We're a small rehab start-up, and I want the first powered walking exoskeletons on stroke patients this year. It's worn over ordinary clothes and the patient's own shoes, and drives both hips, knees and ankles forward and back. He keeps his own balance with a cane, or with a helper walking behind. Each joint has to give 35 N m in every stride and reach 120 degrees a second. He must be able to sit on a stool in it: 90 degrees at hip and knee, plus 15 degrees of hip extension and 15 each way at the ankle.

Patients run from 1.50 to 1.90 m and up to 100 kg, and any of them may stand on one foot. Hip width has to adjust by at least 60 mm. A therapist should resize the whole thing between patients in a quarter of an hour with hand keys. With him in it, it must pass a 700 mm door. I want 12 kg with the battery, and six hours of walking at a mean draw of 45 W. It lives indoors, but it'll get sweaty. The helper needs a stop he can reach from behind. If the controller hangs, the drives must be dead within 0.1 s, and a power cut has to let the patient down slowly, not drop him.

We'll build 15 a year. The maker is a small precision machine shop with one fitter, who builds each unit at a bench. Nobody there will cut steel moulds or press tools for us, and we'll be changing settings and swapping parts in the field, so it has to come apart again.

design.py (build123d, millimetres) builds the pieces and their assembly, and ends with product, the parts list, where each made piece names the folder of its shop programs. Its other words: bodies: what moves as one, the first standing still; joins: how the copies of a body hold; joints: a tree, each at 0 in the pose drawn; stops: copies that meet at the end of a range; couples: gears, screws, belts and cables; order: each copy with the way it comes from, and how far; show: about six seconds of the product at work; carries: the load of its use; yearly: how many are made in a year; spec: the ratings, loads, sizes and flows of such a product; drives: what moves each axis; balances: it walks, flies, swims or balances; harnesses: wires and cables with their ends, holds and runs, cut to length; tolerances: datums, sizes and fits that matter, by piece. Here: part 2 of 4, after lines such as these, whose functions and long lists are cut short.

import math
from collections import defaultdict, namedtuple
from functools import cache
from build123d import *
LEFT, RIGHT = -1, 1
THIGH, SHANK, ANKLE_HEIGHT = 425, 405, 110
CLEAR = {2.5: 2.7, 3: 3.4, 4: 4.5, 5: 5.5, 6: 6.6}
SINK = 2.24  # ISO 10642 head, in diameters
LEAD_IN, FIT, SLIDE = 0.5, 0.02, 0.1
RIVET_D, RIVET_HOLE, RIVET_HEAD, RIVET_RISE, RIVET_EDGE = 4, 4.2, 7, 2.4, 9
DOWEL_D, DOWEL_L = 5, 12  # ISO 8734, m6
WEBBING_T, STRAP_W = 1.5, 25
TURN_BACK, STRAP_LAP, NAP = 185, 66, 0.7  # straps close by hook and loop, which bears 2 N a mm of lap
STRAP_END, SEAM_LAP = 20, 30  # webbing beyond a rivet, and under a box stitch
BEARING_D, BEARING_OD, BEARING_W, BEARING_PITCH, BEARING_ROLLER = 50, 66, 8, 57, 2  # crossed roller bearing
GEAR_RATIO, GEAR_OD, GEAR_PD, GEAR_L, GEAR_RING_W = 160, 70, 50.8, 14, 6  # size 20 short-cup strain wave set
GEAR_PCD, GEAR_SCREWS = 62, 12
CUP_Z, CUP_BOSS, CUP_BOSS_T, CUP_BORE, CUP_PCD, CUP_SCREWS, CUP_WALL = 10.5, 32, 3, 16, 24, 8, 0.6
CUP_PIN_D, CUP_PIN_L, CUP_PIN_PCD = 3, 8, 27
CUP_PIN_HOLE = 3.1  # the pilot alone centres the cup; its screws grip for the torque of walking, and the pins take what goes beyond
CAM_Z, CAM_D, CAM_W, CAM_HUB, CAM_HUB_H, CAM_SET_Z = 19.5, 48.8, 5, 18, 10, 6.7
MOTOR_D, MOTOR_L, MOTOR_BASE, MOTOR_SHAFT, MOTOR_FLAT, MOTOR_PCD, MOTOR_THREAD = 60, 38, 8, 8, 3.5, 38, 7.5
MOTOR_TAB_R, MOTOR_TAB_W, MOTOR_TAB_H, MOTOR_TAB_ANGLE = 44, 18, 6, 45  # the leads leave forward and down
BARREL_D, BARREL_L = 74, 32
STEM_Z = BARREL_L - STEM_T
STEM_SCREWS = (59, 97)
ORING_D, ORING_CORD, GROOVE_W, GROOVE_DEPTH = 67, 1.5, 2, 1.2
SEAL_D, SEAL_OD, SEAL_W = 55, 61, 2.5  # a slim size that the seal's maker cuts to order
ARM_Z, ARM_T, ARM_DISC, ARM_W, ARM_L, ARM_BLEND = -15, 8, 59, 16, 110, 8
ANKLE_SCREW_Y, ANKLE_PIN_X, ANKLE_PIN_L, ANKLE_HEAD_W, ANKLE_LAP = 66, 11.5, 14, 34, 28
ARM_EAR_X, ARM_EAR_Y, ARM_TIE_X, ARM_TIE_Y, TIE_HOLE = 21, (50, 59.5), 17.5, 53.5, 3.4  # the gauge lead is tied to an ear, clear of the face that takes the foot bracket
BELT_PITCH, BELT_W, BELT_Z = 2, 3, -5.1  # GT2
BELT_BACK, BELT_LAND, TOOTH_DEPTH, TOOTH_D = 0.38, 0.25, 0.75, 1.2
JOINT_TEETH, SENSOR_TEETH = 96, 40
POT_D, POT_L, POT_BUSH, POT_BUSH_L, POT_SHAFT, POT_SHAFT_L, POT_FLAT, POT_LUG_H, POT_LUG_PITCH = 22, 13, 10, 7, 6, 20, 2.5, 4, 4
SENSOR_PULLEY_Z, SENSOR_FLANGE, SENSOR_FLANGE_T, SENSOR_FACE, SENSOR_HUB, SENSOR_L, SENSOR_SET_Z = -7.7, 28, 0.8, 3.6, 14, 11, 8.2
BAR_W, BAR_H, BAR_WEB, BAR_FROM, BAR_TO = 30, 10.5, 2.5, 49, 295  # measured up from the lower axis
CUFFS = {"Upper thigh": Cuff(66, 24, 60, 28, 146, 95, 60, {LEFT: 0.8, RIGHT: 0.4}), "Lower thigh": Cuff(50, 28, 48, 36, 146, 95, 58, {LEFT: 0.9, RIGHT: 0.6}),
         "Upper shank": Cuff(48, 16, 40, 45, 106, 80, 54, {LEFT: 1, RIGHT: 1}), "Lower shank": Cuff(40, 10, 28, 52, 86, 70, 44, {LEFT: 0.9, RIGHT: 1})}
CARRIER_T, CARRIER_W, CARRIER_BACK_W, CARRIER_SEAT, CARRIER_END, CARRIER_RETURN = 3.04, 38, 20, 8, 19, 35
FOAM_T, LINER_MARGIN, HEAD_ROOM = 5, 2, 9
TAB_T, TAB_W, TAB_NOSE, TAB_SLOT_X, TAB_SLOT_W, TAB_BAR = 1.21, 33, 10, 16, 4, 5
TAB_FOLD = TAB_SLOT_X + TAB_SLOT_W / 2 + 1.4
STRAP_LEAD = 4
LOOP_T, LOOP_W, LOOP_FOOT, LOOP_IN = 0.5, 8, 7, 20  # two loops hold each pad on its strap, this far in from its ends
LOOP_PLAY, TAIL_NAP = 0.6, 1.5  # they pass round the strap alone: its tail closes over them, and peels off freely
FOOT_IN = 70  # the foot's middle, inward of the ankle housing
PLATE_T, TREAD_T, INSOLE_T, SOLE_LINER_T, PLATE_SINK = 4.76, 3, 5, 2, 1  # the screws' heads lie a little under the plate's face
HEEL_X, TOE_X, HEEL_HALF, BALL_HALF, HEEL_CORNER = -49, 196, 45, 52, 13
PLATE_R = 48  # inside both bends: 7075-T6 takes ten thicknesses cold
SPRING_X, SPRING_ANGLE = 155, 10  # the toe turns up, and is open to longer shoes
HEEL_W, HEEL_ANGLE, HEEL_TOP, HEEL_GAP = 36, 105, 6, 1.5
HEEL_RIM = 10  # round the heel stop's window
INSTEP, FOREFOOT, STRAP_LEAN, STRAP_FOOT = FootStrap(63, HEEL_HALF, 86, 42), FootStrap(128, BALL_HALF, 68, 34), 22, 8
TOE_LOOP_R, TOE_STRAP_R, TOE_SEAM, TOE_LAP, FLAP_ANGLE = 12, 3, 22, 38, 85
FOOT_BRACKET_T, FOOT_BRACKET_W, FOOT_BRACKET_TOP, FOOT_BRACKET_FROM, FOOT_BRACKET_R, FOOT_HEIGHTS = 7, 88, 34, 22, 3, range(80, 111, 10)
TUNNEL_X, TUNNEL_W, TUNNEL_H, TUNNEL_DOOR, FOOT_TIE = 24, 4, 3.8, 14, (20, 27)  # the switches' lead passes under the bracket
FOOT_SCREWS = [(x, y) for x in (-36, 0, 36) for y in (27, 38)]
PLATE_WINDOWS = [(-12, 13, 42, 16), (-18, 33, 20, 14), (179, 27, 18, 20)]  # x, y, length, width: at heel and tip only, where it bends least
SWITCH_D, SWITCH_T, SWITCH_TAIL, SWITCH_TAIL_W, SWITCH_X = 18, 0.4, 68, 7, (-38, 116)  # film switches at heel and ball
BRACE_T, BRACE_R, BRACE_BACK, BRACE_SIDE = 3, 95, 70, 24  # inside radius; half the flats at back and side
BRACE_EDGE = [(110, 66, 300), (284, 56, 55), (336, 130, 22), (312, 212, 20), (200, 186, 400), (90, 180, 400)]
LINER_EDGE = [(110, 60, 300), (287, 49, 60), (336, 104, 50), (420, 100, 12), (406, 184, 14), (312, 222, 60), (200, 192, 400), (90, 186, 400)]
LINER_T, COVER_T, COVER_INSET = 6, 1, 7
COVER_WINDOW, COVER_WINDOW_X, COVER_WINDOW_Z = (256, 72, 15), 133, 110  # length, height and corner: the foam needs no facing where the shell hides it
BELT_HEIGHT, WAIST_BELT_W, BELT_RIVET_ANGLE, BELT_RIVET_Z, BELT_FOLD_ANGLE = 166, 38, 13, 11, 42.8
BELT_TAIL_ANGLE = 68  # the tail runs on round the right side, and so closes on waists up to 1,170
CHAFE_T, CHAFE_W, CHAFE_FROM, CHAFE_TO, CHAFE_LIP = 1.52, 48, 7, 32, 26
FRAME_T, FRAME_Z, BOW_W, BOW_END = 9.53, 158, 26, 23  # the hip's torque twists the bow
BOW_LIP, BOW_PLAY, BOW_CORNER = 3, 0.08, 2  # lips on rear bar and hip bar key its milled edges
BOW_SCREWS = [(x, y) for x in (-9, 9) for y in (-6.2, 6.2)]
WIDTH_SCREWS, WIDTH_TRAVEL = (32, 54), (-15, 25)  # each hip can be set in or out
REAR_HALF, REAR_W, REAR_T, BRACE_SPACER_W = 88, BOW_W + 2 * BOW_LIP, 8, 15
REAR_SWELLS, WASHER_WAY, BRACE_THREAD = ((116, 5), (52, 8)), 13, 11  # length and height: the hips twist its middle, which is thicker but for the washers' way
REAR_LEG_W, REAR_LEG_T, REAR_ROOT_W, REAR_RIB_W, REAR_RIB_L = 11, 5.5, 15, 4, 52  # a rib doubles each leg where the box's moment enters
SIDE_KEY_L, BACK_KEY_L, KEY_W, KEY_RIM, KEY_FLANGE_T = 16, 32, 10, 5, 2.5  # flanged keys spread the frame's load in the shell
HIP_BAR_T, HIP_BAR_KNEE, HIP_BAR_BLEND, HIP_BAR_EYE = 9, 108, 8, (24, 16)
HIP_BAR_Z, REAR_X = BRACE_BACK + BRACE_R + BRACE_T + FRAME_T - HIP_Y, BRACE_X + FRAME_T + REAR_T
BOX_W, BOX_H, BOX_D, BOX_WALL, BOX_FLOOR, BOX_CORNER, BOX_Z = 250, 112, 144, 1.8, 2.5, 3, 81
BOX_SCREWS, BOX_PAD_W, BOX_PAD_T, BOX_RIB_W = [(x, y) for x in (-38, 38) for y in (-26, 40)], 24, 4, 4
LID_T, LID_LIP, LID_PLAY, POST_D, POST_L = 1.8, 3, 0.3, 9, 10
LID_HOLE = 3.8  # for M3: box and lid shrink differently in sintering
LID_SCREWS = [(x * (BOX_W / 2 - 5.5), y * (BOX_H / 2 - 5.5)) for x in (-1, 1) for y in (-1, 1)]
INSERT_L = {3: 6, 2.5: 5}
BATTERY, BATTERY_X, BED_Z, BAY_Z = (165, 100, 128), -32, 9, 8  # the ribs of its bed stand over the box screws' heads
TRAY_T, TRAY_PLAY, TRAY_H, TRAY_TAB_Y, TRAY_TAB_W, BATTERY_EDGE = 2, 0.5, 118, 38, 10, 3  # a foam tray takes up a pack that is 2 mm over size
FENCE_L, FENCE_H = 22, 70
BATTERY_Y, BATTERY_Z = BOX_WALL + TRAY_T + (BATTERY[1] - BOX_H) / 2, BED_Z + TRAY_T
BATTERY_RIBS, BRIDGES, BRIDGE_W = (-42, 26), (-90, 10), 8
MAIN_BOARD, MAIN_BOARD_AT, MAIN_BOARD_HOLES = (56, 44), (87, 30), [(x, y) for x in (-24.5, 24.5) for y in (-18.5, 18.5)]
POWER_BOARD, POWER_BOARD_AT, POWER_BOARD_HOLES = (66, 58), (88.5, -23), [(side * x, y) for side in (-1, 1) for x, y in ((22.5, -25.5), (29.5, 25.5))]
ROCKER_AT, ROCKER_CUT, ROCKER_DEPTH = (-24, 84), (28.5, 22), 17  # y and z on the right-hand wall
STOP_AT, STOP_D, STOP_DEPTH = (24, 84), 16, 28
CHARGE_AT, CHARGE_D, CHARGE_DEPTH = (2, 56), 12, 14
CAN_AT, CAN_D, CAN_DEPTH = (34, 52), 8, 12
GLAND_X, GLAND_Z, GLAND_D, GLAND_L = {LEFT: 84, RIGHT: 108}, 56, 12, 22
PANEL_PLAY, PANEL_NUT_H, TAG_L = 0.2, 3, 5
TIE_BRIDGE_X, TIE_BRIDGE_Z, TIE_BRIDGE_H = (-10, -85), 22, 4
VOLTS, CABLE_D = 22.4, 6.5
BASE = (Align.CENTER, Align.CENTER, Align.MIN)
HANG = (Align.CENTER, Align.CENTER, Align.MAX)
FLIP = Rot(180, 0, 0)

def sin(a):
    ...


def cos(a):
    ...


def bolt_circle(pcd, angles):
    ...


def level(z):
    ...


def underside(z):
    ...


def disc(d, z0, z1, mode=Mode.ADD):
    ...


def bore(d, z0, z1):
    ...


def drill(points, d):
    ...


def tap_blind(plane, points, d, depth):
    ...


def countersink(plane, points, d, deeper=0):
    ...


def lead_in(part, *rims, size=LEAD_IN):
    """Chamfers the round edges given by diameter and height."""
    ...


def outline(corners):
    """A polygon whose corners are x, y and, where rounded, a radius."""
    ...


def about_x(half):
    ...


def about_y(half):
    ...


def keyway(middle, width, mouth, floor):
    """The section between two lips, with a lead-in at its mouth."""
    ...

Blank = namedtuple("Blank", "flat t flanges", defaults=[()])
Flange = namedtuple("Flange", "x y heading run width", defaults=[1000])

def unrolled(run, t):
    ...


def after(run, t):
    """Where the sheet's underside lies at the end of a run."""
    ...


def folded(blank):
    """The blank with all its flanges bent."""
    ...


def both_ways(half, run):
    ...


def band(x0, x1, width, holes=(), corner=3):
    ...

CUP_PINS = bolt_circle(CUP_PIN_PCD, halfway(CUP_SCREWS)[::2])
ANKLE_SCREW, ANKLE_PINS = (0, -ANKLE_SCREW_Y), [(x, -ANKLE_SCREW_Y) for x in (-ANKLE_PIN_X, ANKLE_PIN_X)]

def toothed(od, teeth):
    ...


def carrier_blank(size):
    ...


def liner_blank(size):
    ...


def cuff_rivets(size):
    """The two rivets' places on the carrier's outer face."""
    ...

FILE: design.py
def strap_way(size):
    """Where the strap leaves its tab, and its run over the front of the limb and along the inner side to the carrier's other end."""
    cuff, (tab, rivet) = CUFFS[size], cuff_rivets(size)
    start, angle, last_bend = tab * Pos(TAB_FOLD, 0, WEBBING_T - TAB_T / 2), 180 - cuff.front_angle, (cuff.back_r, 90 - CARRIER_RETURN)
    inner_side = (rivet * Pos(0, 0, -WEBBING_T) * after([RIVET_EDGE, last_bend], WEBBING_T) * Pos(0, 0, WEBBING_T)).position
    bend = ((inner_side.Z - (start * Pos(STRAP_LEAD, 0, WEBBING_T)).position.Z) / (1 - cos(angle)), angle)
    return start, [bend, (start * after([STRAP_LEAD, bend], WEBBING_T)).position.X - inner_side.X, last_bend, RIVET_EDGE + STRAP_END]


def strap_tail(size):
    """Back through the tab, down onto the strap's bend, and along the strap for the lap."""
    (radius, angle), straight, (last_r, _), _ = strap_way(size)[1]
    over, lap_r, last_r = TURN_BACK - 180, radius + WEBBING_T + TAIL_NAP, last_r + WEBBING_T + TAIL_NAP
    normal = Vector(-sin(over), cos(over))
    start = -WEBBING_T * normal - Vector(STRAP_LEAD, radius + 2 * WEBBING_T)
    down_r = (lap_r ** 2 - start.dot(start)) / (2 * (start.dot(normal) + lap_r))
    down = normal.get_angle(start + down_r * normal)
    on_bend = (lap_r, over + down - angle)
    rest = CUFFS[size].lap - unrolled([on_bend], WEBBING_T)
    return [(WEBBING_T, -TURN_BACK), (down_r, -down), on_bend, *([rest] if rest <= straight else [straight, (last_r, -math.degrees((rest - straight) / last_r))])]


def strap_blank(size):
    ahead, behind = strap_way(size)[1], strap_tail(size)
    end = STRAP_LEAD + unrolled(ahead, WEBBING_T)
    return Blank(band(-unrolled(behind, WEBBING_T), end, STRAP_W, [(end - STRAP_END, 0)]), WEBBING_T, [Flange(STRAP_LEAD, 0, 0, ahead), Flange(0, 0, 180, behind)])


def strap_patch_blank():
    """Box-stitched to a strap's end, which it doubles round the rivet."""
    return Blank(band(-RIVET_EDGE, STRAP_END, STRAP_W, [(0, 0)]), WEBBING_T)


LOOP_ROOM = WEBBING_T + LOOP_PLAY
LOOP_RUN = [(LOOP_T, 90), LOOP_ROOM - 3 * LOOP_T, (LOOP_T, -90), LOOP_FOOT]


def pad_loop_blank():
    end = STRAP_W / 2 + unrolled(LOOP_RUN, LOOP_T)
    return Blank(band(-end, end, LOOP_W, corner=1), LOOP_T, both_ways(STRAP_W / 2, LOOP_RUN))


def pad_bend(size):
    radius = strap_way(size)[1][0][0] - FOAM_T
    return radius, math.degrees(CUFFS[size].pad_l / (radius + FOAM_T / 2))


def pad_blank(size):
    cuff = CUFFS[size]
    return Blank(band(0, cuff.pad_l, cuff.pad_w, corner=0.4 * cuff.pad_w), FOAM_T, [Flange(0, 0, 0, [pad_bend(size)])])


def strap_tab_blank():
    end = TAB_SLOT_X + TAB_SLOT_W / 2 + TAB_BAR
    with BuildSketch() as tab:
        add(outline(about_x([(end, TAB_W / 2, 3), (TAB_SLOT_X - TAB_SLOT_W, TAB_W / 2, 6), (-TAB_NOSE, TAB_NOSE - 1, TAB_NOSE)])))
        Circle(RIVET_HOLE / 2, mode=Mode.SUBTRACT)
        with Locations((TAB_SLOT_X, 0)):
            RectangleRounded(TAB_SLOT_W, STRAP_W + 1.5, 0.7, mode=Mode.SUBTRACT)
    return Blank(tab.sketch, TAB_T)


def make_strap_tab():
    return folded(strap_tab_blank())


def make_strap_patch():
    return folded(strap_patch_blank())


def make_pad_loop():
    return folded(pad_loop_blank())


def make_upper_thigh_carrier():
    return folded(carrier_blank("Upper thigh"))


def make_upper_thigh_liner():
    return folded(liner_blank("Upper thigh"))


def make_upper_thigh_strap():
    return folded(strap_blank("Upper thigh"))


def make_upper_thigh_pad():
    return folded(pad_blank("Upper thigh"))


def make_lower_thigh_carrier():
    return folded(carrier_blank("Lower thigh"))


def make_lower_thigh_liner():
    return folded(liner_blank("Lower thigh"))


def make_lower_thigh_strap():
    return folded(strap_blank("Lower thigh"))


def make_lower_thigh_pad():
    return folded(pad_blank("Lower thigh"))


def make_upper_shank_carrier():
    return folded(carrier_blank("Upper shank"))


def make_upper_shank_liner():
    return folded(liner_blank("Upper shank"))


def make_upper_shank_strap():
    return folded(strap_blank("Upper shank"))


def make_upper_shank_pad():
    return folded(pad_blank("Upper shank"))


def make_lower_shank_carrier():
    return folded(carrier_blank("Lower shank"))


def make_lower_shank_liner():
    return folded(liner_blank("Lower shank"))


def make_lower_shank_strap():
    return folded(strap_blank("Lower shank"))


def make_lower_shank_pad():
    return folded(pad_blank("Lower shank"))


# ================================================================ foot
TOE_FLAT = TOE_X - SPRING_X - unrolled([(PLATE_R, SPRING_ANGLE)], PLATE_T)
TOE_RUN = [(PLATE_R, SPRING_ANGLE), TOE_FLAT]
TOE_TIP = after([SPRING_X, *TOE_RUN], PLATE_T)
HEEL_RUN = [(PLATE_R, HEEL_ANGLE), HEEL_TOP]
PLATE_SCREWS = [(x, side * y) for x, y in FOOT_SCREWS for side in (-1, 1)]  # both sides are drilled: one plate serves either foot


def sole(toe=TOE_X):
    return outline(about_x([(toe, BALL_HALF - 12, 32), (TOE_X - 32, BALL_HALF, 20), (106, BALL_HALF, 20), (80, HEEL_HALF, 20), (HEEL_X, HEEL_HALF, HEEL_CORNER)]))


def footplate_blank():
    heel, reach = Flange(HEEL_X - HEEL_GAP, 0, 180, HEEL_RUN), unrolled(HEEL_RUN, PLATE_T)
    with BuildSketch() as plate:
        add(sole())
        with Locations((heel.x, 0)):
            RectangleRounded(2 * reach, HEEL_W, HEEL_W / 4)
        with Locations((heel.x - reach / 2, 0)):
            SlotOverall(reach - 2 * HEEL_RIM, HEEL_W - 2 * HEEL_RIM, mode=Mode.SUBTRACT)
        with Locations((TOE_X - TAB_BAR - TAB_SLOT_W / 2, 0)):  # for the toe strap
            RectangleRounded(TAB_SLOT_W, STRAP_W + 1.5, 0.7, mode=Mode.SUBTRACT)
        for x, y, length, width in PLATE_WINDOWS:
            with Locations((x, y), (x, -y)):
                RectangleRounded(length, width, 5.5, mode=Mode.SUBTRACT)
    return Blank(plate.sketch, PLATE_T, [Flange(SPRING_X, 0, 0, TOE_RUN), heel])


def make_footplate():
    with BuildPart() as plate:
        add(folded(footplate_blank()))
        countersink(underside(0), PLATE_SCREWS, 3, PLATE_SINK)
    return plate.part


def patch(x0, x1, y0=-2 * BALL_HALF, y1=2 * BALL_HALF):
    return outline([(x0, y0, 2), (x1, y0, 2), (x1, y1, 2), (x0, y1, 2)])


def sole_layer(t, radius, *cut_outs):
    """Follows the plate's toe, and is notched round the toe strap."""
    run = [(radius, SPRING_ANGLE), TOE_FLAT]
    toe, half = SPRING_X + unrolled(run, t), STRAP_W / 2 + 1
    with BuildSketch() as layer:
        add(sole(toe))
        for cut_out in (patch(toe - TAB_BAR - TAB_SLOT_W - 1, toe + TAB_BAR, -half, half), *cut_outs):
            add(cut_out, mode=Mode.SUBTRACT)
    return Blank(layer.sketch, t, [Flange(SPRING_X, 0, 0, run)])


def band_span(strap):
    """Where a strap's band crosses under the plate."""
    middle, half = strap.x - (STRAP_FOOT - WEBBING_T) * sin(STRAP_LEAN) / cos(STRAP_LEAN), STRAP_W / 2 / cos(STRAP_LEAN)
    return middle - half, middle + half


def tread_blank():
    """The bands lie between the three treads, which keep them off the floor."""
    with BuildSketch() as tread:
        add(sole())
        add(patch(band_span(INSTEP)[0] - 1, 2 * TOE_X), mode=Mode.SUBTRACT)
    return Blank(tread.sketch, TREAD_T)


def ball_tread_blank():
    with BuildSketch() as tread:
        add(sole())
        add(patch(band_span(INSTEP)[1] + 1, band_span(FOREFOOT)[0] - 1), mode=Mode.INTERSECT)
    return Blank(tread.sketch, TREAD_T)


def toe_tread_blank():
    return sole_layer(TREAD_T, PLATE_R + PLATE_T, patch(2 * HEEL_X, band_span(FOREFOOT)[1] + 1))


def insole_blank(side):
    """As thick as the bracket's flange, round which it is cut; the switches' leads and solder joints lie in its pocket."""
    half, inner = FOOT_BRACKET_W / 2 + 1, FOOT_BRACKET_FROM - 1
    bracket = patch(-half, half, -side * inner, -side * 2 * BALL_HALF)
    pocket = patch(TUNNEL_X - TUNNEL_W, SWITCH_X[1] - SWITCH_TAIL + 5, side * SWITCH_TAIL_W, -side * (inner + TUNNEL_W))
    return sole_layer(INSOLE_T, PLATE_R - INSOLE_T, bracket, pocket)


def sole_liner_blank():
    return sole_layer(SOLE_LINER_T, PLATE_R - INSOLE_T - SOLE_LINER_T)


def make_tread():
    return folded(tread_blank())


def make_ball_tread():
    return folded(ball_tread_blank())


def make_toe_tread():
    return folded(toe_tread_blank())


def make_left_insole():
    return folded(insole_blank(LEFT))


def make_right_insole():
    return folded(insole_blank(RIGHT))


def make_sole_liner():
    return folded(sole_liner_blank())


FOOT_BRACKET_SCREWS = [(y, x) for x, y in FOOT_SCREWS]
FOOT_OUTER = FOOT_IN + ARM_Z
FOOT_INNER, FOOT_TOP = FOOT_OUTER - FOOT_BRACKET_T, ANKLE_HEIGHT - ANKLE_SCREW_Y + ANKLE_LAP / 2
HEIGHT_HOLES, HEIGHT_PIN_HOLES = [[(x, height + y) for height in FOOT_HEIGHTS for x, y in row] for row in ([ANKLE_SCREW], ANKLE_PINS)]  # four rows set the ankle's height
FOOT_TIE_HOLES = [(side * FOOT_TIE[0], FOOT_TIE[1]) for side in (-1, 1)]


def make_foot_bracket():
    """x runs outward from the middle of the foot."""
    upright, half = Plane.YZ.offset(FOOT_INNER), FOOT_BRACKET_W / 2
    side = outline(about_y([(half, 0), (half, INSOLE_T + FOOT_BRACKET_R + 2, 2), (FOOT_BRACKET_TOP / 2, FOOT_TOP, 8)]))
    flange = outline([(FOOT_BRACKET_FROM, 0), (FOOT_OUTER, 0), (FOOT_OUTER, INSOLE_T + FOOT_BRACKET_R + LEAD_IN), (FOOT_INNER, INSOLE_T + FOOT_BRACKET_R + LEAD_IN),
                      (FOOT_INNER, INSOLE_T, FOOT_BRACKET_R), (FOOT_BRACKET_FROM, INSOLE_T)])
    with BuildPart() as bracket:
        extrude(upright * side, FOOT_BRACKET_T)
        extrude(Plane.XZ * flange, half, both=True)
        fillet(bracket.edges().filter_by(Axis.Z).group_by(Axis.X)[0], 6)
        with Locations((FOOT_OUTER, -TUNNEL_X), (FOOT_OUTER, TUNNEL_X)):
            Box(FOOT_OUTER, TUNNEL_W, TUNNEL_H, align=(Align.MAX, Align.CENTER, Align.MIN), mode=Mode.SUBTRACT)
        with BuildSketch(upright.offset(-FOOT_BRACKET_R - LEAD_IN)), Locations((-TUNNEL_X, 0), (TUNNEL_X, 0)):
            SlotOverall(2 * TUNNEL_DOOR, TUNNEL_W, rotation=90)
        extrude(amount=2 * FOOT_BRACKET_T, mode=Mode.SUBTRACT)
        drill(FOOT_BRACKET_SCREWS, 3)
        with Locations(upright):
            drill(HEIGHT_HOLES, CLEAR[6])
            drill(HEIGHT_PIN_HOLES, DOWEL_D + FIT)
            drill(FOOT_TIE_HOLES, TIE_HOLE)
    return bracket.part


def sole_band_blank(strap):
    """Passes under the plate and is sewn to strap and flap, so that the three close round shoe and plate with no rivet."""
    (back, front), turn = band_span(strap), (WEBBING_T, 90)
    root, top = strap.half + unrolled([turn], WEBBING_T), Vector(strap.x, STRAP_FOOT - WEBBING_T) + SEAM_LAP * Vector(sin(STRAP_LEAN), cos(STRAP_LEAN))
    ends = [top + way * STRAP_W / 2 * Vector(cos(STRAP_LEAN), -sin(STRAP_LEAN)) for way in (1, -1)]
    flat = outline(about_x([(front, root), *[(end.X, root + end.Y, 3) for end in ends], (back, root)]))
    return Blank(flat, WEBBING_T, [Flange(0, side * strap.half, side * 90, [turn, 2 * SEAM_LAP]) for side in (-1, 1)])


def foot_strap_place(strap):
    """The middle of the flap's outer face, on top of the shoe."""
    return Pos(strap.x, 0, STRAP_FOOT) * Rot(0, STRAP_LEAN, 0) * Pos(0, 0, strap.rise + WEBBING_T) * Rot(0, 0, 90) * FLIP


def foot_band(strap, lower, tail):
    top, run = strap.half + 2 * WEBBING_T - strap.radius, [(strap.radius, 90), strap.rise - lower - strap.radius]
    flanges = [Flange(top, 0, 0, run), Flange(-top, 0, 180, tail)]
    return Blank(band(-top - unrolled(tail, WEBBING_T), top + unrolled(run, WEBBING_T), STRAP_W), WEBBING_T, [f for f in flanges if f.run])


def foot_strap_blank(strap):
    """From the plate's outer edge to the top of the shoe."""
    return foot_band(strap, WEBBING_T, [])


def foot_flap_blank(strap):
    """From the inner edge over the strap, on which it closes by hook and loop."""
    return foot_band(strap, 0, [(strap.radius + WEBBING_T, FLAP_ANGLE)])


TOE_STRAP = TOE_TIP * Pos(0, 0, -WEBBING_T)

def toe_strap_blank():
    """From the plate's tip over the shoe's toe, round the forefoot strap and back onto itself by hook and loop. Its other end goes round the tip's bar and is sewn to it."""
    up, angle = (TOE_LOOP_R, 90 - SPRING_ANGLE), 90 - STRAP_LEAN
    reach = (foot_strap_place(FOREFOOT) * Pos(0, 0, 3 * WEBBING_T)).position - (TOE_STRAP * after([up], WEBBING_T) * Pos(0, 0, WEBBING_T)).position
    slope, corner = -reach.X / cos(STRAP_LEAN), TOE_STRAP_R * sin(angle / 2) / cos(angle / 2)
    dip = math.degrees(math.acos(1 - (2 * WEBBING_T - NAP) / (2 * TOE_STRAP_R + WEBBING_T)))
    run = [up, reach.Z - slope * sin(STRAP_LEAN) - corner, (TOE_STRAP_R, angle), slope - corner + STRAP_W / 2,
           (WEBBING_T, -180), STRAP_W, (TOE_STRAP_R, -dip), (TOE_STRAP_R, dip), TOE_LAP]
    tail_r = TOE_LOOP_R - WEBBING_T - SLIDE + PLATE_T * sin(SPRING_ANGLE) / (1 - sin(SPRING_ANGLE))
    tail = [(PLATE_T / 2, 180), TAB_BAR, (tail_r, -up[1]), TOE_SEAM]
    return Blank(band(-TAB_BAR - unrolled(tail, WEBBING_T), unrolled(run, WEBBING_T), STRAP_W), WEBBING_T, [Flange(0, 0, 0, run), Flange(-TAB_BAR, 0, 180, tail)])


def make_instep_band():
    return folded(sole_band_blank(INSTEP))


def make_forefoot_band():
    return folded(sole_band_blank(FOREFOOT))


def make_instep_strap():
    return folded(foot_strap_blank(INSTEP))


def make_forefoot_strap():
    return folded(foot_strap_blank(FOREFOOT))


def make_instep_flap():
    return folded(foot_flap_blank(INSTEP))


def make_forefoot_flap():
    return folded(foot_flap_blank(FOREFOOT))


def make_toe_strap():
    return folded(toe_strap_blank())


# ================================================================ pelvis
HIP_BAR_SCREWS = [(x, FRAME_Z + y) for x, y in [*BOW_SCREWS, (0, 0)]]


def make_hip_bar():
    """A dog-leg from the hip housing in to the side bow, in the joint's coordinates."""
    low, high, top, lap, lips = STEM_Z - HIP_BAR_T, FRAME_Z - REAR_W / 2, FRAME_Z + REAR_W / 2, 3, HIP_BAR_Z - BOW_LIP
    side = outline([(BAR_FROM, low), (HIP_BAR_KNEE - lap, low, HIP_BAR_BLEND), (high - 1, lips), (top, lips), (top, HIP_BAR_Z + HIP_BAR_T, 3),
                    (high, HIP_BAR_Z + HIP_BAR_T, HIP_BAR_BLEND), (HIP_BAR_KNEE, STEM_Z, HIP_BAR_BLEND / 2), (BAR_FROM, STEM_Z)])
    with BuildPart() as bar:
        extrude(Plane.YZ * side, BAR_W / 2, both=True)
        extrude(Plane.YZ * keyway(FRAME_Z, BOW_W + BOW_PLAY, lips, HIP_BAR_Z), BAR_W / 2, both=True, mode=Mode.SUBTRACT)
        drill([(0, y) for y in STEM_SCREWS], CLEAR[6])
        drill(HIP_BAR_SCREWS, 5)
        with BuildSketch(level(low)), Locations((0, sum(STEM_SCREWS) / 2)):
            SlotOverall(*HIP_BAR_EYE, rotation=90)
        extrude(amount=HIP_BAR_T, mode=Mode.SUBTRACT)
    return bar.part


BOW_RUN = [(BRACE_R + BRACE_T, 90), BRACE_SIDE + BAR_W / 2 + BOW_LIP]
BOW_SIDE = after([BRACE_BACK, BOW_RUN[0], BRACE_SIDE], FRAME_T)


def side_bow_blank():
    """x runs from the middle of the back, round the brace to the hip."""
    return Blank(band(BOW_END, BRACE_BACK + unrolled(BOW_RUN, FRAME_T), BOW_W, corner=BOW_CORNER), FRAME_T, [Flange(BRACE_BACK, 0, 0, BOW_RUN)])


def make_side_bow():
    with BuildPart() as bow:
        add(folded(side_bow_blank()))
        drill([(x, 0) for x in WIDTH_SCREWS], 6)
        countersink(Plane(BOW_SIDE).offset(FRAME_T), BOW_SCREWS, 5)
        drill([BOW_SIDE], CLEAR[5])
    return bow.part


BRACE_SCREW, BOX_THREADS = (0, FRAME_Z), [(x, y + BOX_Z) for x, y in BOX_SCREWS]
WIDTH_SLOT = [x + travel for x, travel in zip(WIDTH_SCREWS, WIDTH_TRAVEL)]
WIDTH_SLOTS = [(side * sum(WIDTH_SLOT) / 2, FRAME_Z) for side in (-1, 1)]


def make_rear_bar():
    """The bows slide between its lips, and the slots set the width between the hips; the box hangs on the two legs."""
    (leg, foot), (_, hanger) = BOX_THREADS[2:]
    top, low, foot, taper, lips = FRAME_Z + REAR_W / 2, FRAME_Z - REAR_W / 2, foot - REAR_LEG_W / 2, hanger - REAR_ROOT_W / 2, REAR_T + BOW_LIP
    inner, outer = leg - REAR_ROOT_W / 2, leg + REAR_ROOT_W / 2
    with BuildPart() as bar:
        for end, width, height in ((foot, REAR_LEG_W, REAR_LEG_T), (hanger - REAR_RIB_L, REAR_RIB_W, lips)):
            tip = [(leg + side * width / 2, end, 0.45 * width) for side in (-1, 1)]
            extrude(outline(about_y([(inner, low, 7), (inner, taper, 30), *tip, (outer, taper, 30), (outer, low, 7), (REAR_HALF, low, 2), (REAR_HALF, top, 2)])), height)
        extrude(Plane.YZ * keyway(FRAME_Z, BOW_W + BOW_PLAY, lips, REAR_T), REAR_HALF, both=True, mode=Mode.SUBTRACT)
        for length, height in REAR_SWELLS:
            with BuildSketch():
                with Locations(BRACE_SCREW):
                    Rectangle(length, REAR_W)
                with Locations(*WIDTH_SLOTS):
                    SlotCenterToCenter(WIDTH_SLOT[1] - WIDTH_SLOT[0], WASHER_WAY, mode=Mode.SUBTRACT)
            extrude(amount=-height)
        with BuildSketch(), Locations(*WIDTH_SLOTS):
            SlotCenterToCenter(WIDTH_SLOT[1] - WIDTH_SLOT[0], CLEAR[6])
        extrude(amount=REAR_T, mode=Mode.SUBTRACT)
        tap_blind(level(REAR_T), [BRACE_SCREW], 5, BRACE_THREAD)
        drill(BOX_THREADS, 5)
    return bar.part


KEY_H = BRACE_T + COVER_T


def brace_key(length):
    """Its tongue passes through the shell and seats on the frame, so that the screw clamps metal only."""
    with BuildPart() as key:
        with BuildSketch():
            RectangleRounded(length, KEY_W, 2)
        extrude(amount=KEY_H)
        with BuildSketch(level(KEY_H)):
            RectangleRounded(length + 2 * KEY_RIM, KEY_W + 2 * KEY_RIM, 2 + KEY_RIM)
        extrude(amount=KEY_FLANGE_T)
        countersink(level(KEY_H + KEY_FLANGE_T), [(0, 0)], 5)
    return key.part


def make_side_key():
    return brace_key(SIDE_KEY_L)


def make_back_key():
    return brace_key(BACK_KEY_L)


def brace_spacer_blank():
    with BuildSketch() as spacer, Locations(BRACE_SCREW):
        RectangleRounded(BRACE_SPACER_W, BOW_W - LEAD_IN, 4)
        Circle(CLEAR[5] / 2, mode=Mode.SUBTRACT)
    return Blank(spacer.sketch, FRAME_T)


def make_brace_spacer():
    return folded(brace_spacer_blank())


BRACE_SIDE_AT = BRACE_BACK + unrolled([(BRACE_R, 90), BRACE_SIDE], BRACE_T)
BELT_RIVETS = [(BRACE_SIDE_AT + unrolled([BRACE_SIDE, (BRACE_R, BELT_RIVET_ANGLE)], BRACE_T), BELT_HEIGHT + z) for z in (-BELT_RIVET_Z, BELT_RIVET_Z)]


def waist_layer(edge, radius, t, room, rivet=None, inset=0):
    """One layer of the brace. Its edge is drawn on the shell's length, and shortened to its own radius. room: what it leaves round the keys' tongues."""
    quarter, shell = unrolled([(radius, 90)], t), unrolled([(BRACE_R, 90)], BRACE_T)

    def along(s):
        curved = min(max(s - BRACE_BACK, 0), shell) + max(s - BRACE_BACK - shell - 2 * BRACE_SIDE, 0)
        return s - curved * (1 - quarter / shell)

    with BuildSketch() as layer:
        add(outline(about_y([(along(s), z, r) for s, z, r in edge])))
        if inset:
            offset(amount=-inset)
        if rivet:
            with Locations(*[(side * along(s), z) for s, z in BELT_RIVETS for side in (-1, 1)]):
                Circle(rivet / 2, mode=Mode.SUBTRACT)
        with Locations(BRACE_SCREW):
            RectangleRounded(BACK_KEY_L + 2 * room, KEY_W + 2 * room, 2 + room, mode=Mode.SUBTRACT)
        with Locations(*[(side * along(BRACE_SIDE_AT + sum(WIDTH_TRAVEL) / 2), FRAME_Z) for side in (-1, 1)]):  # the side keys follow the hips' width
            RectangleRounded(WIDTH_TRAVEL[1] - WIDTH_TRAVEL[0] + SIDE_KEY_L + 2 * PANEL_PLAY, KEY_W + 2 * room, 2 + room, mode=Mode.SUBTRACT)
    return Blank(layer.sketch, t, both_ways(BRACE_BACK, [(radius, 90), 2 * BRACE_SIDE, (radius, 90)]))


def waist_brace_blank():
    return waist_layer(BRACE_EDGE, BRACE_R, BRACE_T, PANEL_PLAY, RIVET_HOLE)


def liner_cover_blank():
    """Laminated to the foam; the brace's screws clamp it to the shell."""
    whole = waist_layer(LINER_EDGE, BRACE_R - COVER_T, COVER_T, PANEL_PLAY, HEAD_ROOM, COVER_INSET)
    with BuildSketch() as cover:
        add(whole.flat)
        with Locations((-COVER_WINDOW_X, COVER_WINDOW_Z), (COVER_WINDOW_X, COVER_WINDOW_Z)):
            RectangleRounded(*COVER_WINDOW, mode=Mode.SUBTRACT)
    return Blank(cover.sketch, COVER_T, whole.flanges)


def waist_liner_blank():
    return waist_layer(LINER_EDGE, BRACE_R - COVER_T - LINER_T, LINER_T, KEY_RIM + LEAD_IN)


BELT_R = BRACE_R + BRACE_T


def waist_belt_blank():
    """Riveted to the brace on the right; on the left it goes through the chafe and back onto itself. +x is the wearer's right."""
    tail_r = BELT_R + 3 * WEBBING_T - (2 * WEBBING_T - SLIDE) / (1 - cos(BELT_FOLD_ANGLE))  # brings the tail down onto the hook-and-loop face
    right = [(BELT_R, 90 - CHAFE_FROM / 2)]
    left = [(BELT_R, BELT_FOLD_ANGLE), STRAP_LEAD, (WEBBING_T, -180), STRAP_LEAD, (tail_r, -BELT_FOLD_ANGLE)]
    left += [2 * BRACE_BACK + after(left, WEBBING_T).position.X, (BELT_R + WEBBING_T + SLIDE, -BELT_TAIL_ANGLE)]
    rivet = BRACE_BACK + unrolled([(BELT_R, 90 - BELT_RIVET_ANGLE)], WEBBING_T)
    flat = band(-BRACE_BACK - unrolled(left, WEBBING_T), BRACE_BACK + unrolled(right, WEBBING_T), WAIST_BELT_W, [(rivet, -BELT_RIVET_Z), (rivet, BELT_RIVET_Z)])
    return Blank(flat, WEBBING_T, [Flange(BRACE_BACK, 0, 0, right), Flange(-BRACE_BACK, 0, 180, left)])


def belt_chafe_blank():
    run = [(BELT_R, CHAFE_TO - CHAFE_FROM), CHAFE_LIP]
    end, rivet = unrolled(run, CHAFE_T), unrolled([(BELT_R, BELT_RIVET_ANGLE - CHAFE_FROM)], CHAFE_T)
    with BuildSketch() as chafe:
        add(band(0, end, CHAFE_W, [(rivet, -BELT_RIVET_Z), (rivet, BELT_RIVET_Z)], corner=5))
        with Locations((end - TAB_BAR - TAB_SLOT_W / 2, 0)):
            RectangleRounded(TAB_SLOT_W, WAIST_BELT_W + 1.5, 0.7, mode=Mode.SUBTRACT)
    return Blank(chafe.sketch, CHAFE_T, [Flange(0, 0, 0, run)])


def make_waist_brace():
    return folded(waist_brace_blank())


def make_liner_cover():
    return folded(liner_cover_blank())


def make_waist_liner():
    return folded(waist_liner_blank())


def make_waist_belt():
    return folded(waist_belt_blank())


def make_belt_chafe():
    return folded(belt_chafe_blank())


# ================================================================ box
PANEL = Plane((BOX_W / 2, 0, 0), x_dir=(0, 1, 0), z_dir=(1, 0, 0))
BOX_BOTTOM = Plane((0, -BOX_H / 2, 0), x_dir=(1, 0, 0), z_dir=(0, -1, 0))
BAY_SCREWS = [(x0 + x, y0 + y) for (x0, y0), holes in ((MAIN_BOARD_AT, MAIN_BOARD_HOLES), (POWER_BOARD_AT, POWER_BOARD_HOLES)) for x, y in holes]


def make_box():
    with BuildPart() as box:
        with BuildSketch():
            RectangleRounded(BOX_W, BOX_H, BOX_CORNER)
        extrude(amount=BOX_D)
        with BuildSketch(level(BOX_FLOOR)):
            RectangleRounded(BOX_W - 2 * BOX_WALL, BOX_H - 2 * BOX_WALL, BOX_CORNER - BOX_WALL)
        extrude(amount=BOX_D, mode=Mode.SUBTRACT)
        with Locations(*{(x, 0) for x, y in BOX_SCREWS}):  # the floor is thicker where the box hangs
            Box(BOX_PAD_W, BOX_H - BOX_WALL, BOX_PAD_T, align=BASE)
        with BuildSketch():  # the battery's bed: ribs along it, ribs beside the screws, and bridges for its strap
            with Locations(*[(BATTERY_X, y) for y in BATTERY_RIBS]):
                Rectangle(BATTERY[0], BOX_WALL)
            with Locations(*{(x + side * (BOX_PAD_W - BOX_RIB_W) / 2, 0) for x, y in BOX_SCREWS for side in (-1, 1)}):
                Rectangle(BOX_RIB_W, BOX_H - BOX_WALL)
            with Locations(*[(x, BATTERY_Y) for x in BRIDGES]):
                Rectangle(BRIDGE_W, STRAP_W + BRIDGE_W)
        extrude(amount=BED_Z)
        with Locations(*BAY_SCREWS):  # bosses for the boards
            disc(6.8, 0, BAY_Z)
        with Locations((BATTERY_X, BATTERY_Y, BOX_FLOOR)):
            Box(BATTERY[0], STRAP_W + 2, WEBBING_T + 0.5, align=BASE, mode=Mode.SUBTRACT)
        room = TRAY_T + TRAY_PLAY
        for end in (-1, 1):  # fences at the battery's ends, and ribs over it
            with Locations(*[(BATTERY_X + end * ((BATTERY[0] + BOX_WALL) / 2 + room), y * (BOX_H - FENCE_L - BOX_WALL) / 2, 0) for y in (-1, 1)]):
                Box(BOX_WALL, FENCE_L, FENCE_H, align=BASE)
        with Locations(*[(x, BATTERY_Y + BATTERY[1] / 2 + room, 0) for x in BRIDGES]):
            Box(BOX_WALL, (BOX_H - BOX_WALL - BATTERY[1]) / 2 - BATTERY_Y - room, BOX_D - POST_L, align=(Align.CENTER, Align.MIN, Align.MIN))
        with BuildSketch(level(BOX_D - POST_L)), Locations(*LID_SCREWS):
            RectangleRounded(POST_D, POST_D, 2)
        extrude(amount=POST_L)
        with Locations(*LID_SCREWS):  # heat-set inserts
            bore(3 + 1, BOX_D - POST_L + 2, BOX_D)
        with Locations(*BAY_SCREWS):
            bore(2.5 + 1, BAY_Z - INSERT_L[2.5] - 1, BAY_Z)
        with Locations(BOX_BOTTOM), Locations(*[(x, TIE_BRIDGE_Z) for x in TIE_BRIDGE_X]):  # the left leg's cable is tied to these
            Box(BRIDGE_W + 2, 5, TIE_BRIDGE_H, align=BASE)
            Box(BRIDGE_W - 3, 5, TIE_BRIDGE_H / 2, align=BASE, mode=Mode.SUBTRACT)
        with BuildSketch(PANEL):
            with Locations(ROCKER_AT):
                Rectangle(*ROCKER_CUT)
            for at, d in ((STOP_AT, STOP_D), (CHARGE_AT, CHARGE_D), (CAN_AT, CAN_D)):
                with Locations(at):
                    Circle((d + PANEL_PLAY) / 2)
        extrude(amount=-BOX_WALL, mode=Mode.SUBTRACT)
        with BuildSketch(BOX_BOTTOM), Locations(*[(x, GLAND_Z) for x in GLAND_X.values()]):
            Circle((GLAND_D + PANEL_PLAY) / 2)
        extrude(amount=-BOX_WALL, mode=Mode.SUBTRACT)
        drill(BOX_SCREWS, CLEAR[5])
    return box.part


def make_lid():
    inside = (BOX_W - 2 * (BOX_WALL + LID_PLAY), BOX_H - 2 * (BOX_WALL + LID_PLAY))
    with BuildPart() as lid:
        with BuildSketch():
            RectangleRounded(BOX_W, BOX_H, BOX_CORNER)
        extrude(amount=LID_T)
        fillet(lid.edges().group_by(Axis.Z)[-1], 1)
        with BuildSketch():  # a lip between the corner posts locates it
            Rectangle(*inside)
            Rectangle(*[size - 2 * BOX_WALL for size in inside], mode=Mode.SUBTRACT)
            with Locations(*LID_SCREWS):
                Rectangle(POST_D + 1, POST_D + 1, mode=Mode.SUBTRACT)
        extrude(amount=-LID_LIP)
        drill(LID_SCREWS, LID_HOLE)
    return lid.part


def battery_tray_blank():
    """Lines the bed, the wall below and the ribs above; a tab stands at each fence, and the strap passes between them."""
    x, y, turn = BATTERY[0] / 2 - BATTERY_EDGE, BATTERY[1] / 2 - BATTERY_EDGE, (BATTERY_EDGE, 90)
    wall, tab = [turn, TRAY_H], [turn, FENCE_H - BATTERY_Z - BATTERY_EDGE]
    with BuildSketch() as tray:
        RectangleRounded(2 * (x - TRAY_T), 2 * (y + unrolled(wall, TRAY_T)), 3)
        with Locations((0, -TRAY_TAB_Y), (0, TRAY_TAB_Y)):
            RectangleRounded(2 * (x + unrolled(tab, TRAY_T)), TRAY_TAB_W, 3)
    return Blank(tray.sketch, TRAY_T, [*both_ways(x, tab), Flange(0, y, 90, wall), Flange(0, -y, -90, wall)])


def make_battery_tray():
    return folded(battery_tray_blank())


def battery_strap_blank():
    """Under the bridges and round the battery; its ends lap by hook and loop."""
    radius, height = BATTERY_EDGE, BATTERY_Z + BATTERY[2] - BOX_FLOOR - 0.5 - WEBBING_T
    half = BATTERY[0] / 2 - radius
    under, over = [[(radius, 90), height + lift - 2 * radius, (radius, 90), half + STRAP_LAP / 2] for lift in (0, WEBBING_T + 0.1)]
    flat = band(-half - unrolled(over, WEBBING_T), half + unrolled(under, WEBBING_T), STRAP_W)
    return Blank(flat, WEBBING_T, [Flange(half, 0, 0, under), Flange(-half, 0, 180, over)])


def make_battery_strap():
    return folded(battery_strap_blank())


# ================================================================ bought units
def revolved(profile):
    with BuildPart() as ring:
        with BuildSketch(Plane.XZ):
            Polygon(*profile, align=None)
        revolve(axis=Axis.Z)
    return ring.part


def make_bearing_outer_ring():
    r, mid = BEARING_PITCH / 2 + 0.25, BEARING_W / 2
    return revolved([(r, 0), (BEARING_OD / 2, 0), (BEARING_OD / 2, BEARING_W), (r, BEARING_W), (r, mid + BEARING_ROLLER), (r + BEARING_ROLLER, mid), (r, mid - BEARING_ROLLER)])


def make_bearing_inner_ring():
    r, mid = BEARING_PITCH / 2 - 0.25, BEARING_W / 2  # the row of rollers is drawn as one ridge
    return revolved([(BEARING_D / 2, 0), (r, 0), (r, mid - BEARING_ROLLER), (r + 0.4 + BEARING_ROLLER, mid), (r, mid + BEARING_ROLLER), (r, BEARING_W),
                     (BEARING_D / 2 + LEAD_IN, BEARING_W), (BEARING_D / 2, BEARING_W - LEAD_IN)])


def make_circular_spline():
    with BuildPart() as ring:
        disc(GEAR_OD, 0, GEAR_RING_W)
        lead_in(ring, (GEAR_OD, 0), (GEAR_OD, GEAR_RING_W))
        drill([(0, 0)], GEAR_PD + 0.1)  # the 322 fine teeth are drawn as a smooth face
        drill(bolt_circle(GEAR_PCD, GEAR_SCREWS), CLEAR[3])
    return ring.part


def make_flexspline():
    r, boss = GEAR_PD / 2 - 0.1, CUP_BOSS / 2
    with BuildPart() as cup:
        add(revolved([(CUP_BORE / 2, 0), (boss, 0), (boss, 0.3), (r - 1, 0.3), (r, 1.3), (r, GEAR_L), (r - CUP_WALL, GEAR_L), (r - CUP_WALL, 1.6),
                      (r - 1.3, 0.3 + CUP_WALL), (boss, 0.3 + CUP_WALL), (boss, CUP_BOSS_T), (CUP_BORE / 2, CUP_BOSS_T)]))
        lead_in(cup, (CUP_BORE, 0))
        drill(bolt_circle(CUP_PCD, CUP_SCREWS), CLEAR[4])
        drill(CUP_PINS, CUP_PIN_HOLE)  # reamed H7 to order by the gear's maker, in a zone of 0.07 to the bore
    return cup.part


SET_SCREWS = [Pos(0, 0, CAM_SET_Z) * Rot(0, 0, a) * Rot(0, 90, 0) for a in (0, 90)]


def make_wave_generator():
    with BuildPart() as cam:
        disc(CAM_D, 0, CAM_W)  # the cam with its thin ball bearing; the ellipse of a few tenths isn't drawn
        with BuildSketch(level(CAM_W)):
            Circle(CAM_D / 2 - 1.5)
            Circle(CAM_D / 2 - 5, mode=Mode.SUBTRACT)
        extrude(amount=-1.5, mode=Mode.SUBTRACT)
        disc(CAM_HUB, 0, CAM_HUB_H)
        drill([(0, 0)], MOTOR_SHAFT)
        with Locations(*SET_SCREWS):
            bore(3, 0, CAM_HUB)
    return cam.part


def make_motor_stator():
    with BuildPart() as stator:
        disc(MOTOR_D, 0, MOTOR_BASE)
        lead_in(stator, (MOTOR_D, 0))
        with Locations((MOTOR_TAB_R, 0, MOTOR_BASE - 1)):  # the Hall sensors' board with the leads' block
            Box(MOTOR_TAB_R - MOTOR_D / 2 + 4, MOTOR_TAB_W, MOTOR_TAB_H, align=(Align.MAX, Align.CENTER, Align.MIN))
        disc(26, 0, MOTOR_L - 6)  # the tube that holds both ball bearings
        with BuildSketch(level(MOTOR_BASE + 8)), PolarLocations(18.5, 12):  # twelve wound teeth
            Rectangle(13, 5.5)
        extrude(amount=MOTOR_L - MOTOR_BASE - 14)
        drill([(0, 0)], MOTOR_SHAFT + 2.1)
        with Locations(*bolt_circle(MOTOR_PCD, 3)):
            bore(4, 0, MOTOR_THREAD)
    return stator.part


def make_motor_rotor():
    end, shoulder, rim, shaft = CAM_Z - BARREL_L, CAM_Z + CAM_HUB_H - BARREL_L, MOTOR_BASE + MOTOR_TAB_H, MOTOR_SHAFT / 2
    with BuildPart() as rotor:
        add(revolved([(0, end), (shaft, end), (shaft, shoulder), (shaft + 1, shoulder), (shaft + 1, MOTOR_L - 3), (MOTOR_D / 2 - 4, MOTOR_L - 3), (MOTOR_D / 2 - 4, rim),
                      (MOTOR_D / 2, rim), (MOTOR_D / 2, MOTOR_L - 1), (MOTOR_D / 2 - 1, MOTOR_L), (0, MOTOR_L)]))
        with Locations((0, 0, end)), PolarLocations(MOTOR_FLAT + 1, 2, angular_range=180):  # flats for the set screws
            Box(2, MOTOR_SHAFT, CAM_HUB_H, align=BASE, mode=Mode.SUBTRACT)
    return rotor.part


def make_o_ring():
    with BuildPart() as ring:
        Torus((ORING_D + ORING_CORD) / 2, ORING_CORD / 2)
    return ring.part


def make_lip_seal():
    lip, seat = SEAL_D / 2, SEAL_OD / 2
    return revolved([(lip + 0.5, 0), (seat, 0), (seat, SEAL_W), (seat - 1, SEAL_W), (seat - 1, 0.9), (lip + 1.2, 0.9), (lip + 0.7, SEAL_W - 0.4), (lip, SEAL_W - 0.4), (lip, SEAL_W - 1)])


def make_potentiometer():
    with BuildPart() as body:
        disc(POT_D, 0, POT_L)
        fillet(body.edges().sort_by(Axis.Z)[-1], 1)
        disc(POT_BUSH, -POT_BUSH_L, 0)
        bore(POT_SHAFT + 0.1, -POT_BUSH_L, POT_L / 2)
        with GridLocations(0, POT_LUG_PITCH, 1, 3):
            disc(1.5, POT_L, POT_L + POT_LUG_H)
    return body.part


def make_potentiometer_shaft():
    with BuildPart() as shaft:
        disc(POT_SHAFT, -POT_SHAFT_L, POT_L / 2 - 0.1)
        with Locations((POT_FLAT + 1, 0, -POT_SHAFT_L)):
            Box(2, POT_SHAFT, SENSOR_L, align=BASE, mode=Mode.SUBTRACT)
    return shaft.part


SENSOR_SET_SCREW = Pos(0, 0, SENSOR_SET_Z) * Rot(0, 90, 0)


def make_sensor_pulley():
    with BuildPart() as pulley:
        extrude(level(SENSOR_FLANGE_T) * toothed(round(SENSOR_TEETH * BELT_PITCH / math.pi - 2 * BELT_LAND, 2), SENSOR_TEETH), SENSOR_FACE)
        for z in (0, SENSOR_FLANGE_T + SENSOR_FACE):
            disc(SENSOR_FLANGE, z, z + SENSOR_FLANGE_T)
        disc(SENSOR_HUB, 0, SENSOR_L)
        drill([(0, 0)], POT_SHAFT)
        with Locations(SENSOR_SET_SCREW):
            bore(3, 0, SENSOR_HUB)
    return pulley.part


def make_sensor_belt(sensor):
    big, small = [teeth * BELT_PITCH / (2 * math.pi) for teeth in (JOINT_TEETH, SENSOR_TEETH)]
    lean = math.degrees(math.asin((big - small) / sensor.reach))
    with BuildPart() as belt:  # its teeth, which lie in the pulleys' grooves, aren't drawn
        for grow, mode in ((BELT_BACK, Mode.ADD), (-BELT_LAND, Mode.SUBTRACT)):
            with BuildSketch():
                Circle(big + grow)
                with Locations((sensor.reach, 0)):
                    Circle(small + grow)
                add(outline(about_x([(x + (r + grow) * sin(lean), (r + grow) * cos(lean)) for x, r in ((sensor.reach, small), (0, big))])))
            extrude(amount=BELT_W / 2, both=True, mode=mode)
    return belt.part


def make_foil(size):
    with BuildPart() as foil:
        Box(*size, align=BASE)
    return foil.part


def make_foot_switch():
    with BuildPart() as switch:
        with BuildSketch():
            Circle(SWITCH_D / 2)
            Rectangle(SWITCH_TAIL, SWITCH_TAIL_W, align=(Align.MIN, Align.CENTER))
        extrude(amount=SWITCH_T)
    return switch.part


def make_battery():
    with BuildPart() as pack:
        Box(*BATTERY, align=BASE)
        fillet(pack.edges(), BATTERY_EDGE)
    return pack.part


def make_main_switch():
    with BuildPart() as switch:
        Box(ROCKER_CUT[0] + 2.5, ROCKER_CUT[1] + 3, 2.2, align=BASE)
        Box(ROCKER_CUT[0] - PANEL_PLAY, ROCKER_CUT[1] - PANEL_PLAY, ROCKER_DEPTH, align=HANG)
        with BuildSketch(Plane.XZ):
            Polygon((-12, 2), (12, 2), (12, 3), (0, 4), (-12, 7), align=None)  # the rocker, switched on
            add(outline(about_y([(ROCKER_CUT[0] / 2 + 0.5, -BOX_WALL), (ROCKER_CUT[0] / 2 - 0.5, -8)])))  # the barbs behind the wall
        extrude(amount=ROCKER_CUT[1] / 2 - 2, both=True)
        with Locations((-5, 0, -ROCKER_DEPTH), (5, 0, -ROCKER_DEPTH)):  # 6.3 mm tabs
            Box(0.8, 6.3, 9, align=HANG)
    return switch.part


def make_stop_button():
    with BuildPart() as button:
        disc(30, 13, 27)
        fillet(button.edges().sort_by(Axis.Z)[-1], 5)
        disc(12, 0, 13)
        disc(STOP_D + 4, 0, 5)
        disc(STOP_D, -STOP_DEPTH, 0)
        with Locations((-3, 0, -STOP_DEPTH), (3, 0, -STOP_DEPTH)):
            Box(0.5, 2.8, TAG_L, align=HANG)
    return button.part


def make_panel_socket(d, depth, pins):
    with BuildPart() as socket:
        disc(d + 2, 0, 2)
        disc(d, -depth, 0)
        bore(6.3, 4 - depth, 2)
        disc(2.5, -depth, 0)
        with Locations((0, 0, -depth)), GridLocations(d / (pins + 1), 0, pins, 1):
            Box(0.4, 2, TAG_L, align=HANG)
    return socket.part


def make_cable_gland():
    with BuildPart() as gland:
        disc(16.8, 5.5, GLAND_L)
        chamfer(gland.edges().sort_by(Axis.Z)[-1], 2.4)
        disc(GLAND_D, -8, 6)
        with BuildSketch():
            RegularPolygon(7.5, 6, major_radius=False)
        extrude(amount=3.5)
        drill([(0, 0)], CABLE_D + 0.1)
    return gland.part


# ---------------------------------------------------------------- fasteners
HEADS = {"ISO4762": {2.5: (4.5, 2), 3: (5.5, 2.5), 4: (7, 3), 6: (10, 5)}, "ISO7380": {2.5: (4.7, 1.5), 3: (5.7, 2), 4: (7.6, 2.5), 5: (9.5, 3), 6: (10.5, 4)},
         "ISO10642": {3: (3 * SINK, 2), 4: (4 * SINK, 2.5), 5: (5 * SINK, 3)}, "ISO4026": {3: (3, 1.5)}}  # head and key


def make_screw(standard, d, length):
    head, key = HEADS[standard][d]
    top = {"ISO4762": d, "ISO7380": 0.55 * d}.get(standard, 0)
    with BuildPart() as screw:
        with BuildSketch(Plane.XZ):
            with BuildLine():
                neck = (d / 2, -(head - d) / 2 if standard == "ISO10642" else 0)
                Polyline((0.6 * key, top), (0, top), (0, -length), (0.4 * d, -length), (d / 2, 0.1 * d - length), neck)
                if standard == "ISO7380":
                    Polyline(neck, (head / 2, 0), (head / 2, 0.15 * top))
                    RadiusArc((head / 2, 0.15 * top), (0.6 * key, top), -0.6 * head)
                else:
                    Polyline(*dict.fromkeys([neck, (head / 2, 0), (head / 2, top), (0.6 * key, top)]))
            make_face()
        revolve(axis=Axis.Z)
        with BuildSketch(level(top)):
            RegularPolygon(key / 2, 6, major_radius=False)
        extrude(amount=-0.45 * d, mode=Mode.SUBTRACT)
    return screw.part


def make_nut(d, flats, height):
    with BuildPart() as nut:
        with BuildSketch():
            RegularPolygon(flats / 2, 6, major_radius=False)
        extrude(amount=height)
        drill([(0, 0)], d)
    return nut.part


def make_sleeve(inside, outside, z0, z1):
    with BuildPart() as sleeve:
        disc(outside, z0, z1)
        bore(inside, z0, z1)
    return sleeve.part


def make_dowel(d, length):
    with BuildPart() as pin:
        disc(d, 0, length)
        lead_in(pin, (d, 0), (d, length))
    return pin.part


def make_rivet(grip):
    with BuildPart() as rivet:
        with BuildSketch(Plane.XZ):
            with BuildLine():
                Polyline((RIVET_HEAD / 2, -grip), (RIVET_D / 2, -grip), (RIVET_D / 2, 0), (RIVET_HEAD / 2, 0))
                TangentArc((0, RIVET_RISE), (RIVET_HEAD / 2, 0), tangent=(1, 0))
                TangentArc((0, -grip - RIVET_RISE), (RIVET_HEAD / 2, -grip), tangent=(1, 0))
                Line((0, RIVET_RISE), (0, -grip - RIVET_RISE))
            make_face()
        revolve(axis=Axis.Z)
    return rivet.part


# ================================================================ where everything goes, and in which order
RIVETS = {"Cuff rivet": 4.4, "Strap rivet": 6.8, "Belt rivet": 4.6, "Belt end rivet": 5.3}  # grips; those on webbing draw their washers into it

PINS = {"Drive pin": (DOWEL_D, DOWEL_L), "Ankle pin": (DOWEL_D, ANKLE_PIN_L), "Cup pin": (CUP_PIN_D, CUP_PIN_L), "Stop pin": (CUP_PIN_D, CUP_PIN_L)}
SCREW_SIZES = {("Cap", "ISO4762"): [(2.5, 6), (3, 8), (3, 10), (3, 12), (4, 10), (4, 14), (6, 10), (6, 14), (6, 16), (6, 18)],
               ("Button", "ISO7380"): [(2.5, 16), (3, 4), (3, 8), (4, 10), (4, 16), (5, 10), (5, 16), (6, 10), (6, 16)], ("Set", "ISO4026"): [(3, 5)],
               ("Sunk", "ISO10642"): [(3, 8), (4, 10), (5, 16), (5, 20), (5, 25)]}
SCREWS = {f"{head} screw M{d}x{length}": (standard, d, length) for (head, standard), sizes in SCREW_SIZES.items() for d, length in sizes}
PLACES, BODIES = defaultdict(list), defaultdict(list, pelvis=[])
JOINS, JOINTS, STOPS, COUPLES, DRIVES, HARNESSES = [], [], [], [], [], []


def put(piece, body, place):
    PLACES[piece].append(place)
    BODIES[body].append(f"{piece}-{len(PLACES[piece])}")
    return BODIES[body][-1]


def put_all(piece, body, frame, points, z, turn=Location()):
    return [put(piece, body, frame * Pos(x, y, z) * turn) for x, y in points]


def at(frame, *point):
    return [round(v, 3) for v in (frame * Pos(*point)).position]


def way(frame, *direction):
    return [round(v, 6) for v in ((frame * Pos(*direction)).position - frame.position).normalized()]


def steps(frame, direction, *lots, travel=60):
    """One step for each copy or list of copies, all coming from the same side."""
    return [{"put": [lot] if isinstance(lot, str) else lot, "from": way(frame, *direction), "travel": travel} for lot in lots]


def group(name, first, *more):
    return {"group": name, "steps": [{"put": [first] if isinstance(first, str) else first}, *more]}


def threaded(copy):
    return {"put": [copy], "in_place": "threaded"}


OUT, IN, DOWN = (0, 0, 1), (0, 0, -1), (0, -1, 0)
Module = namedtuple("Module", "name side joint sensor frame output motor housing arm board stator pot gauges terminal last")
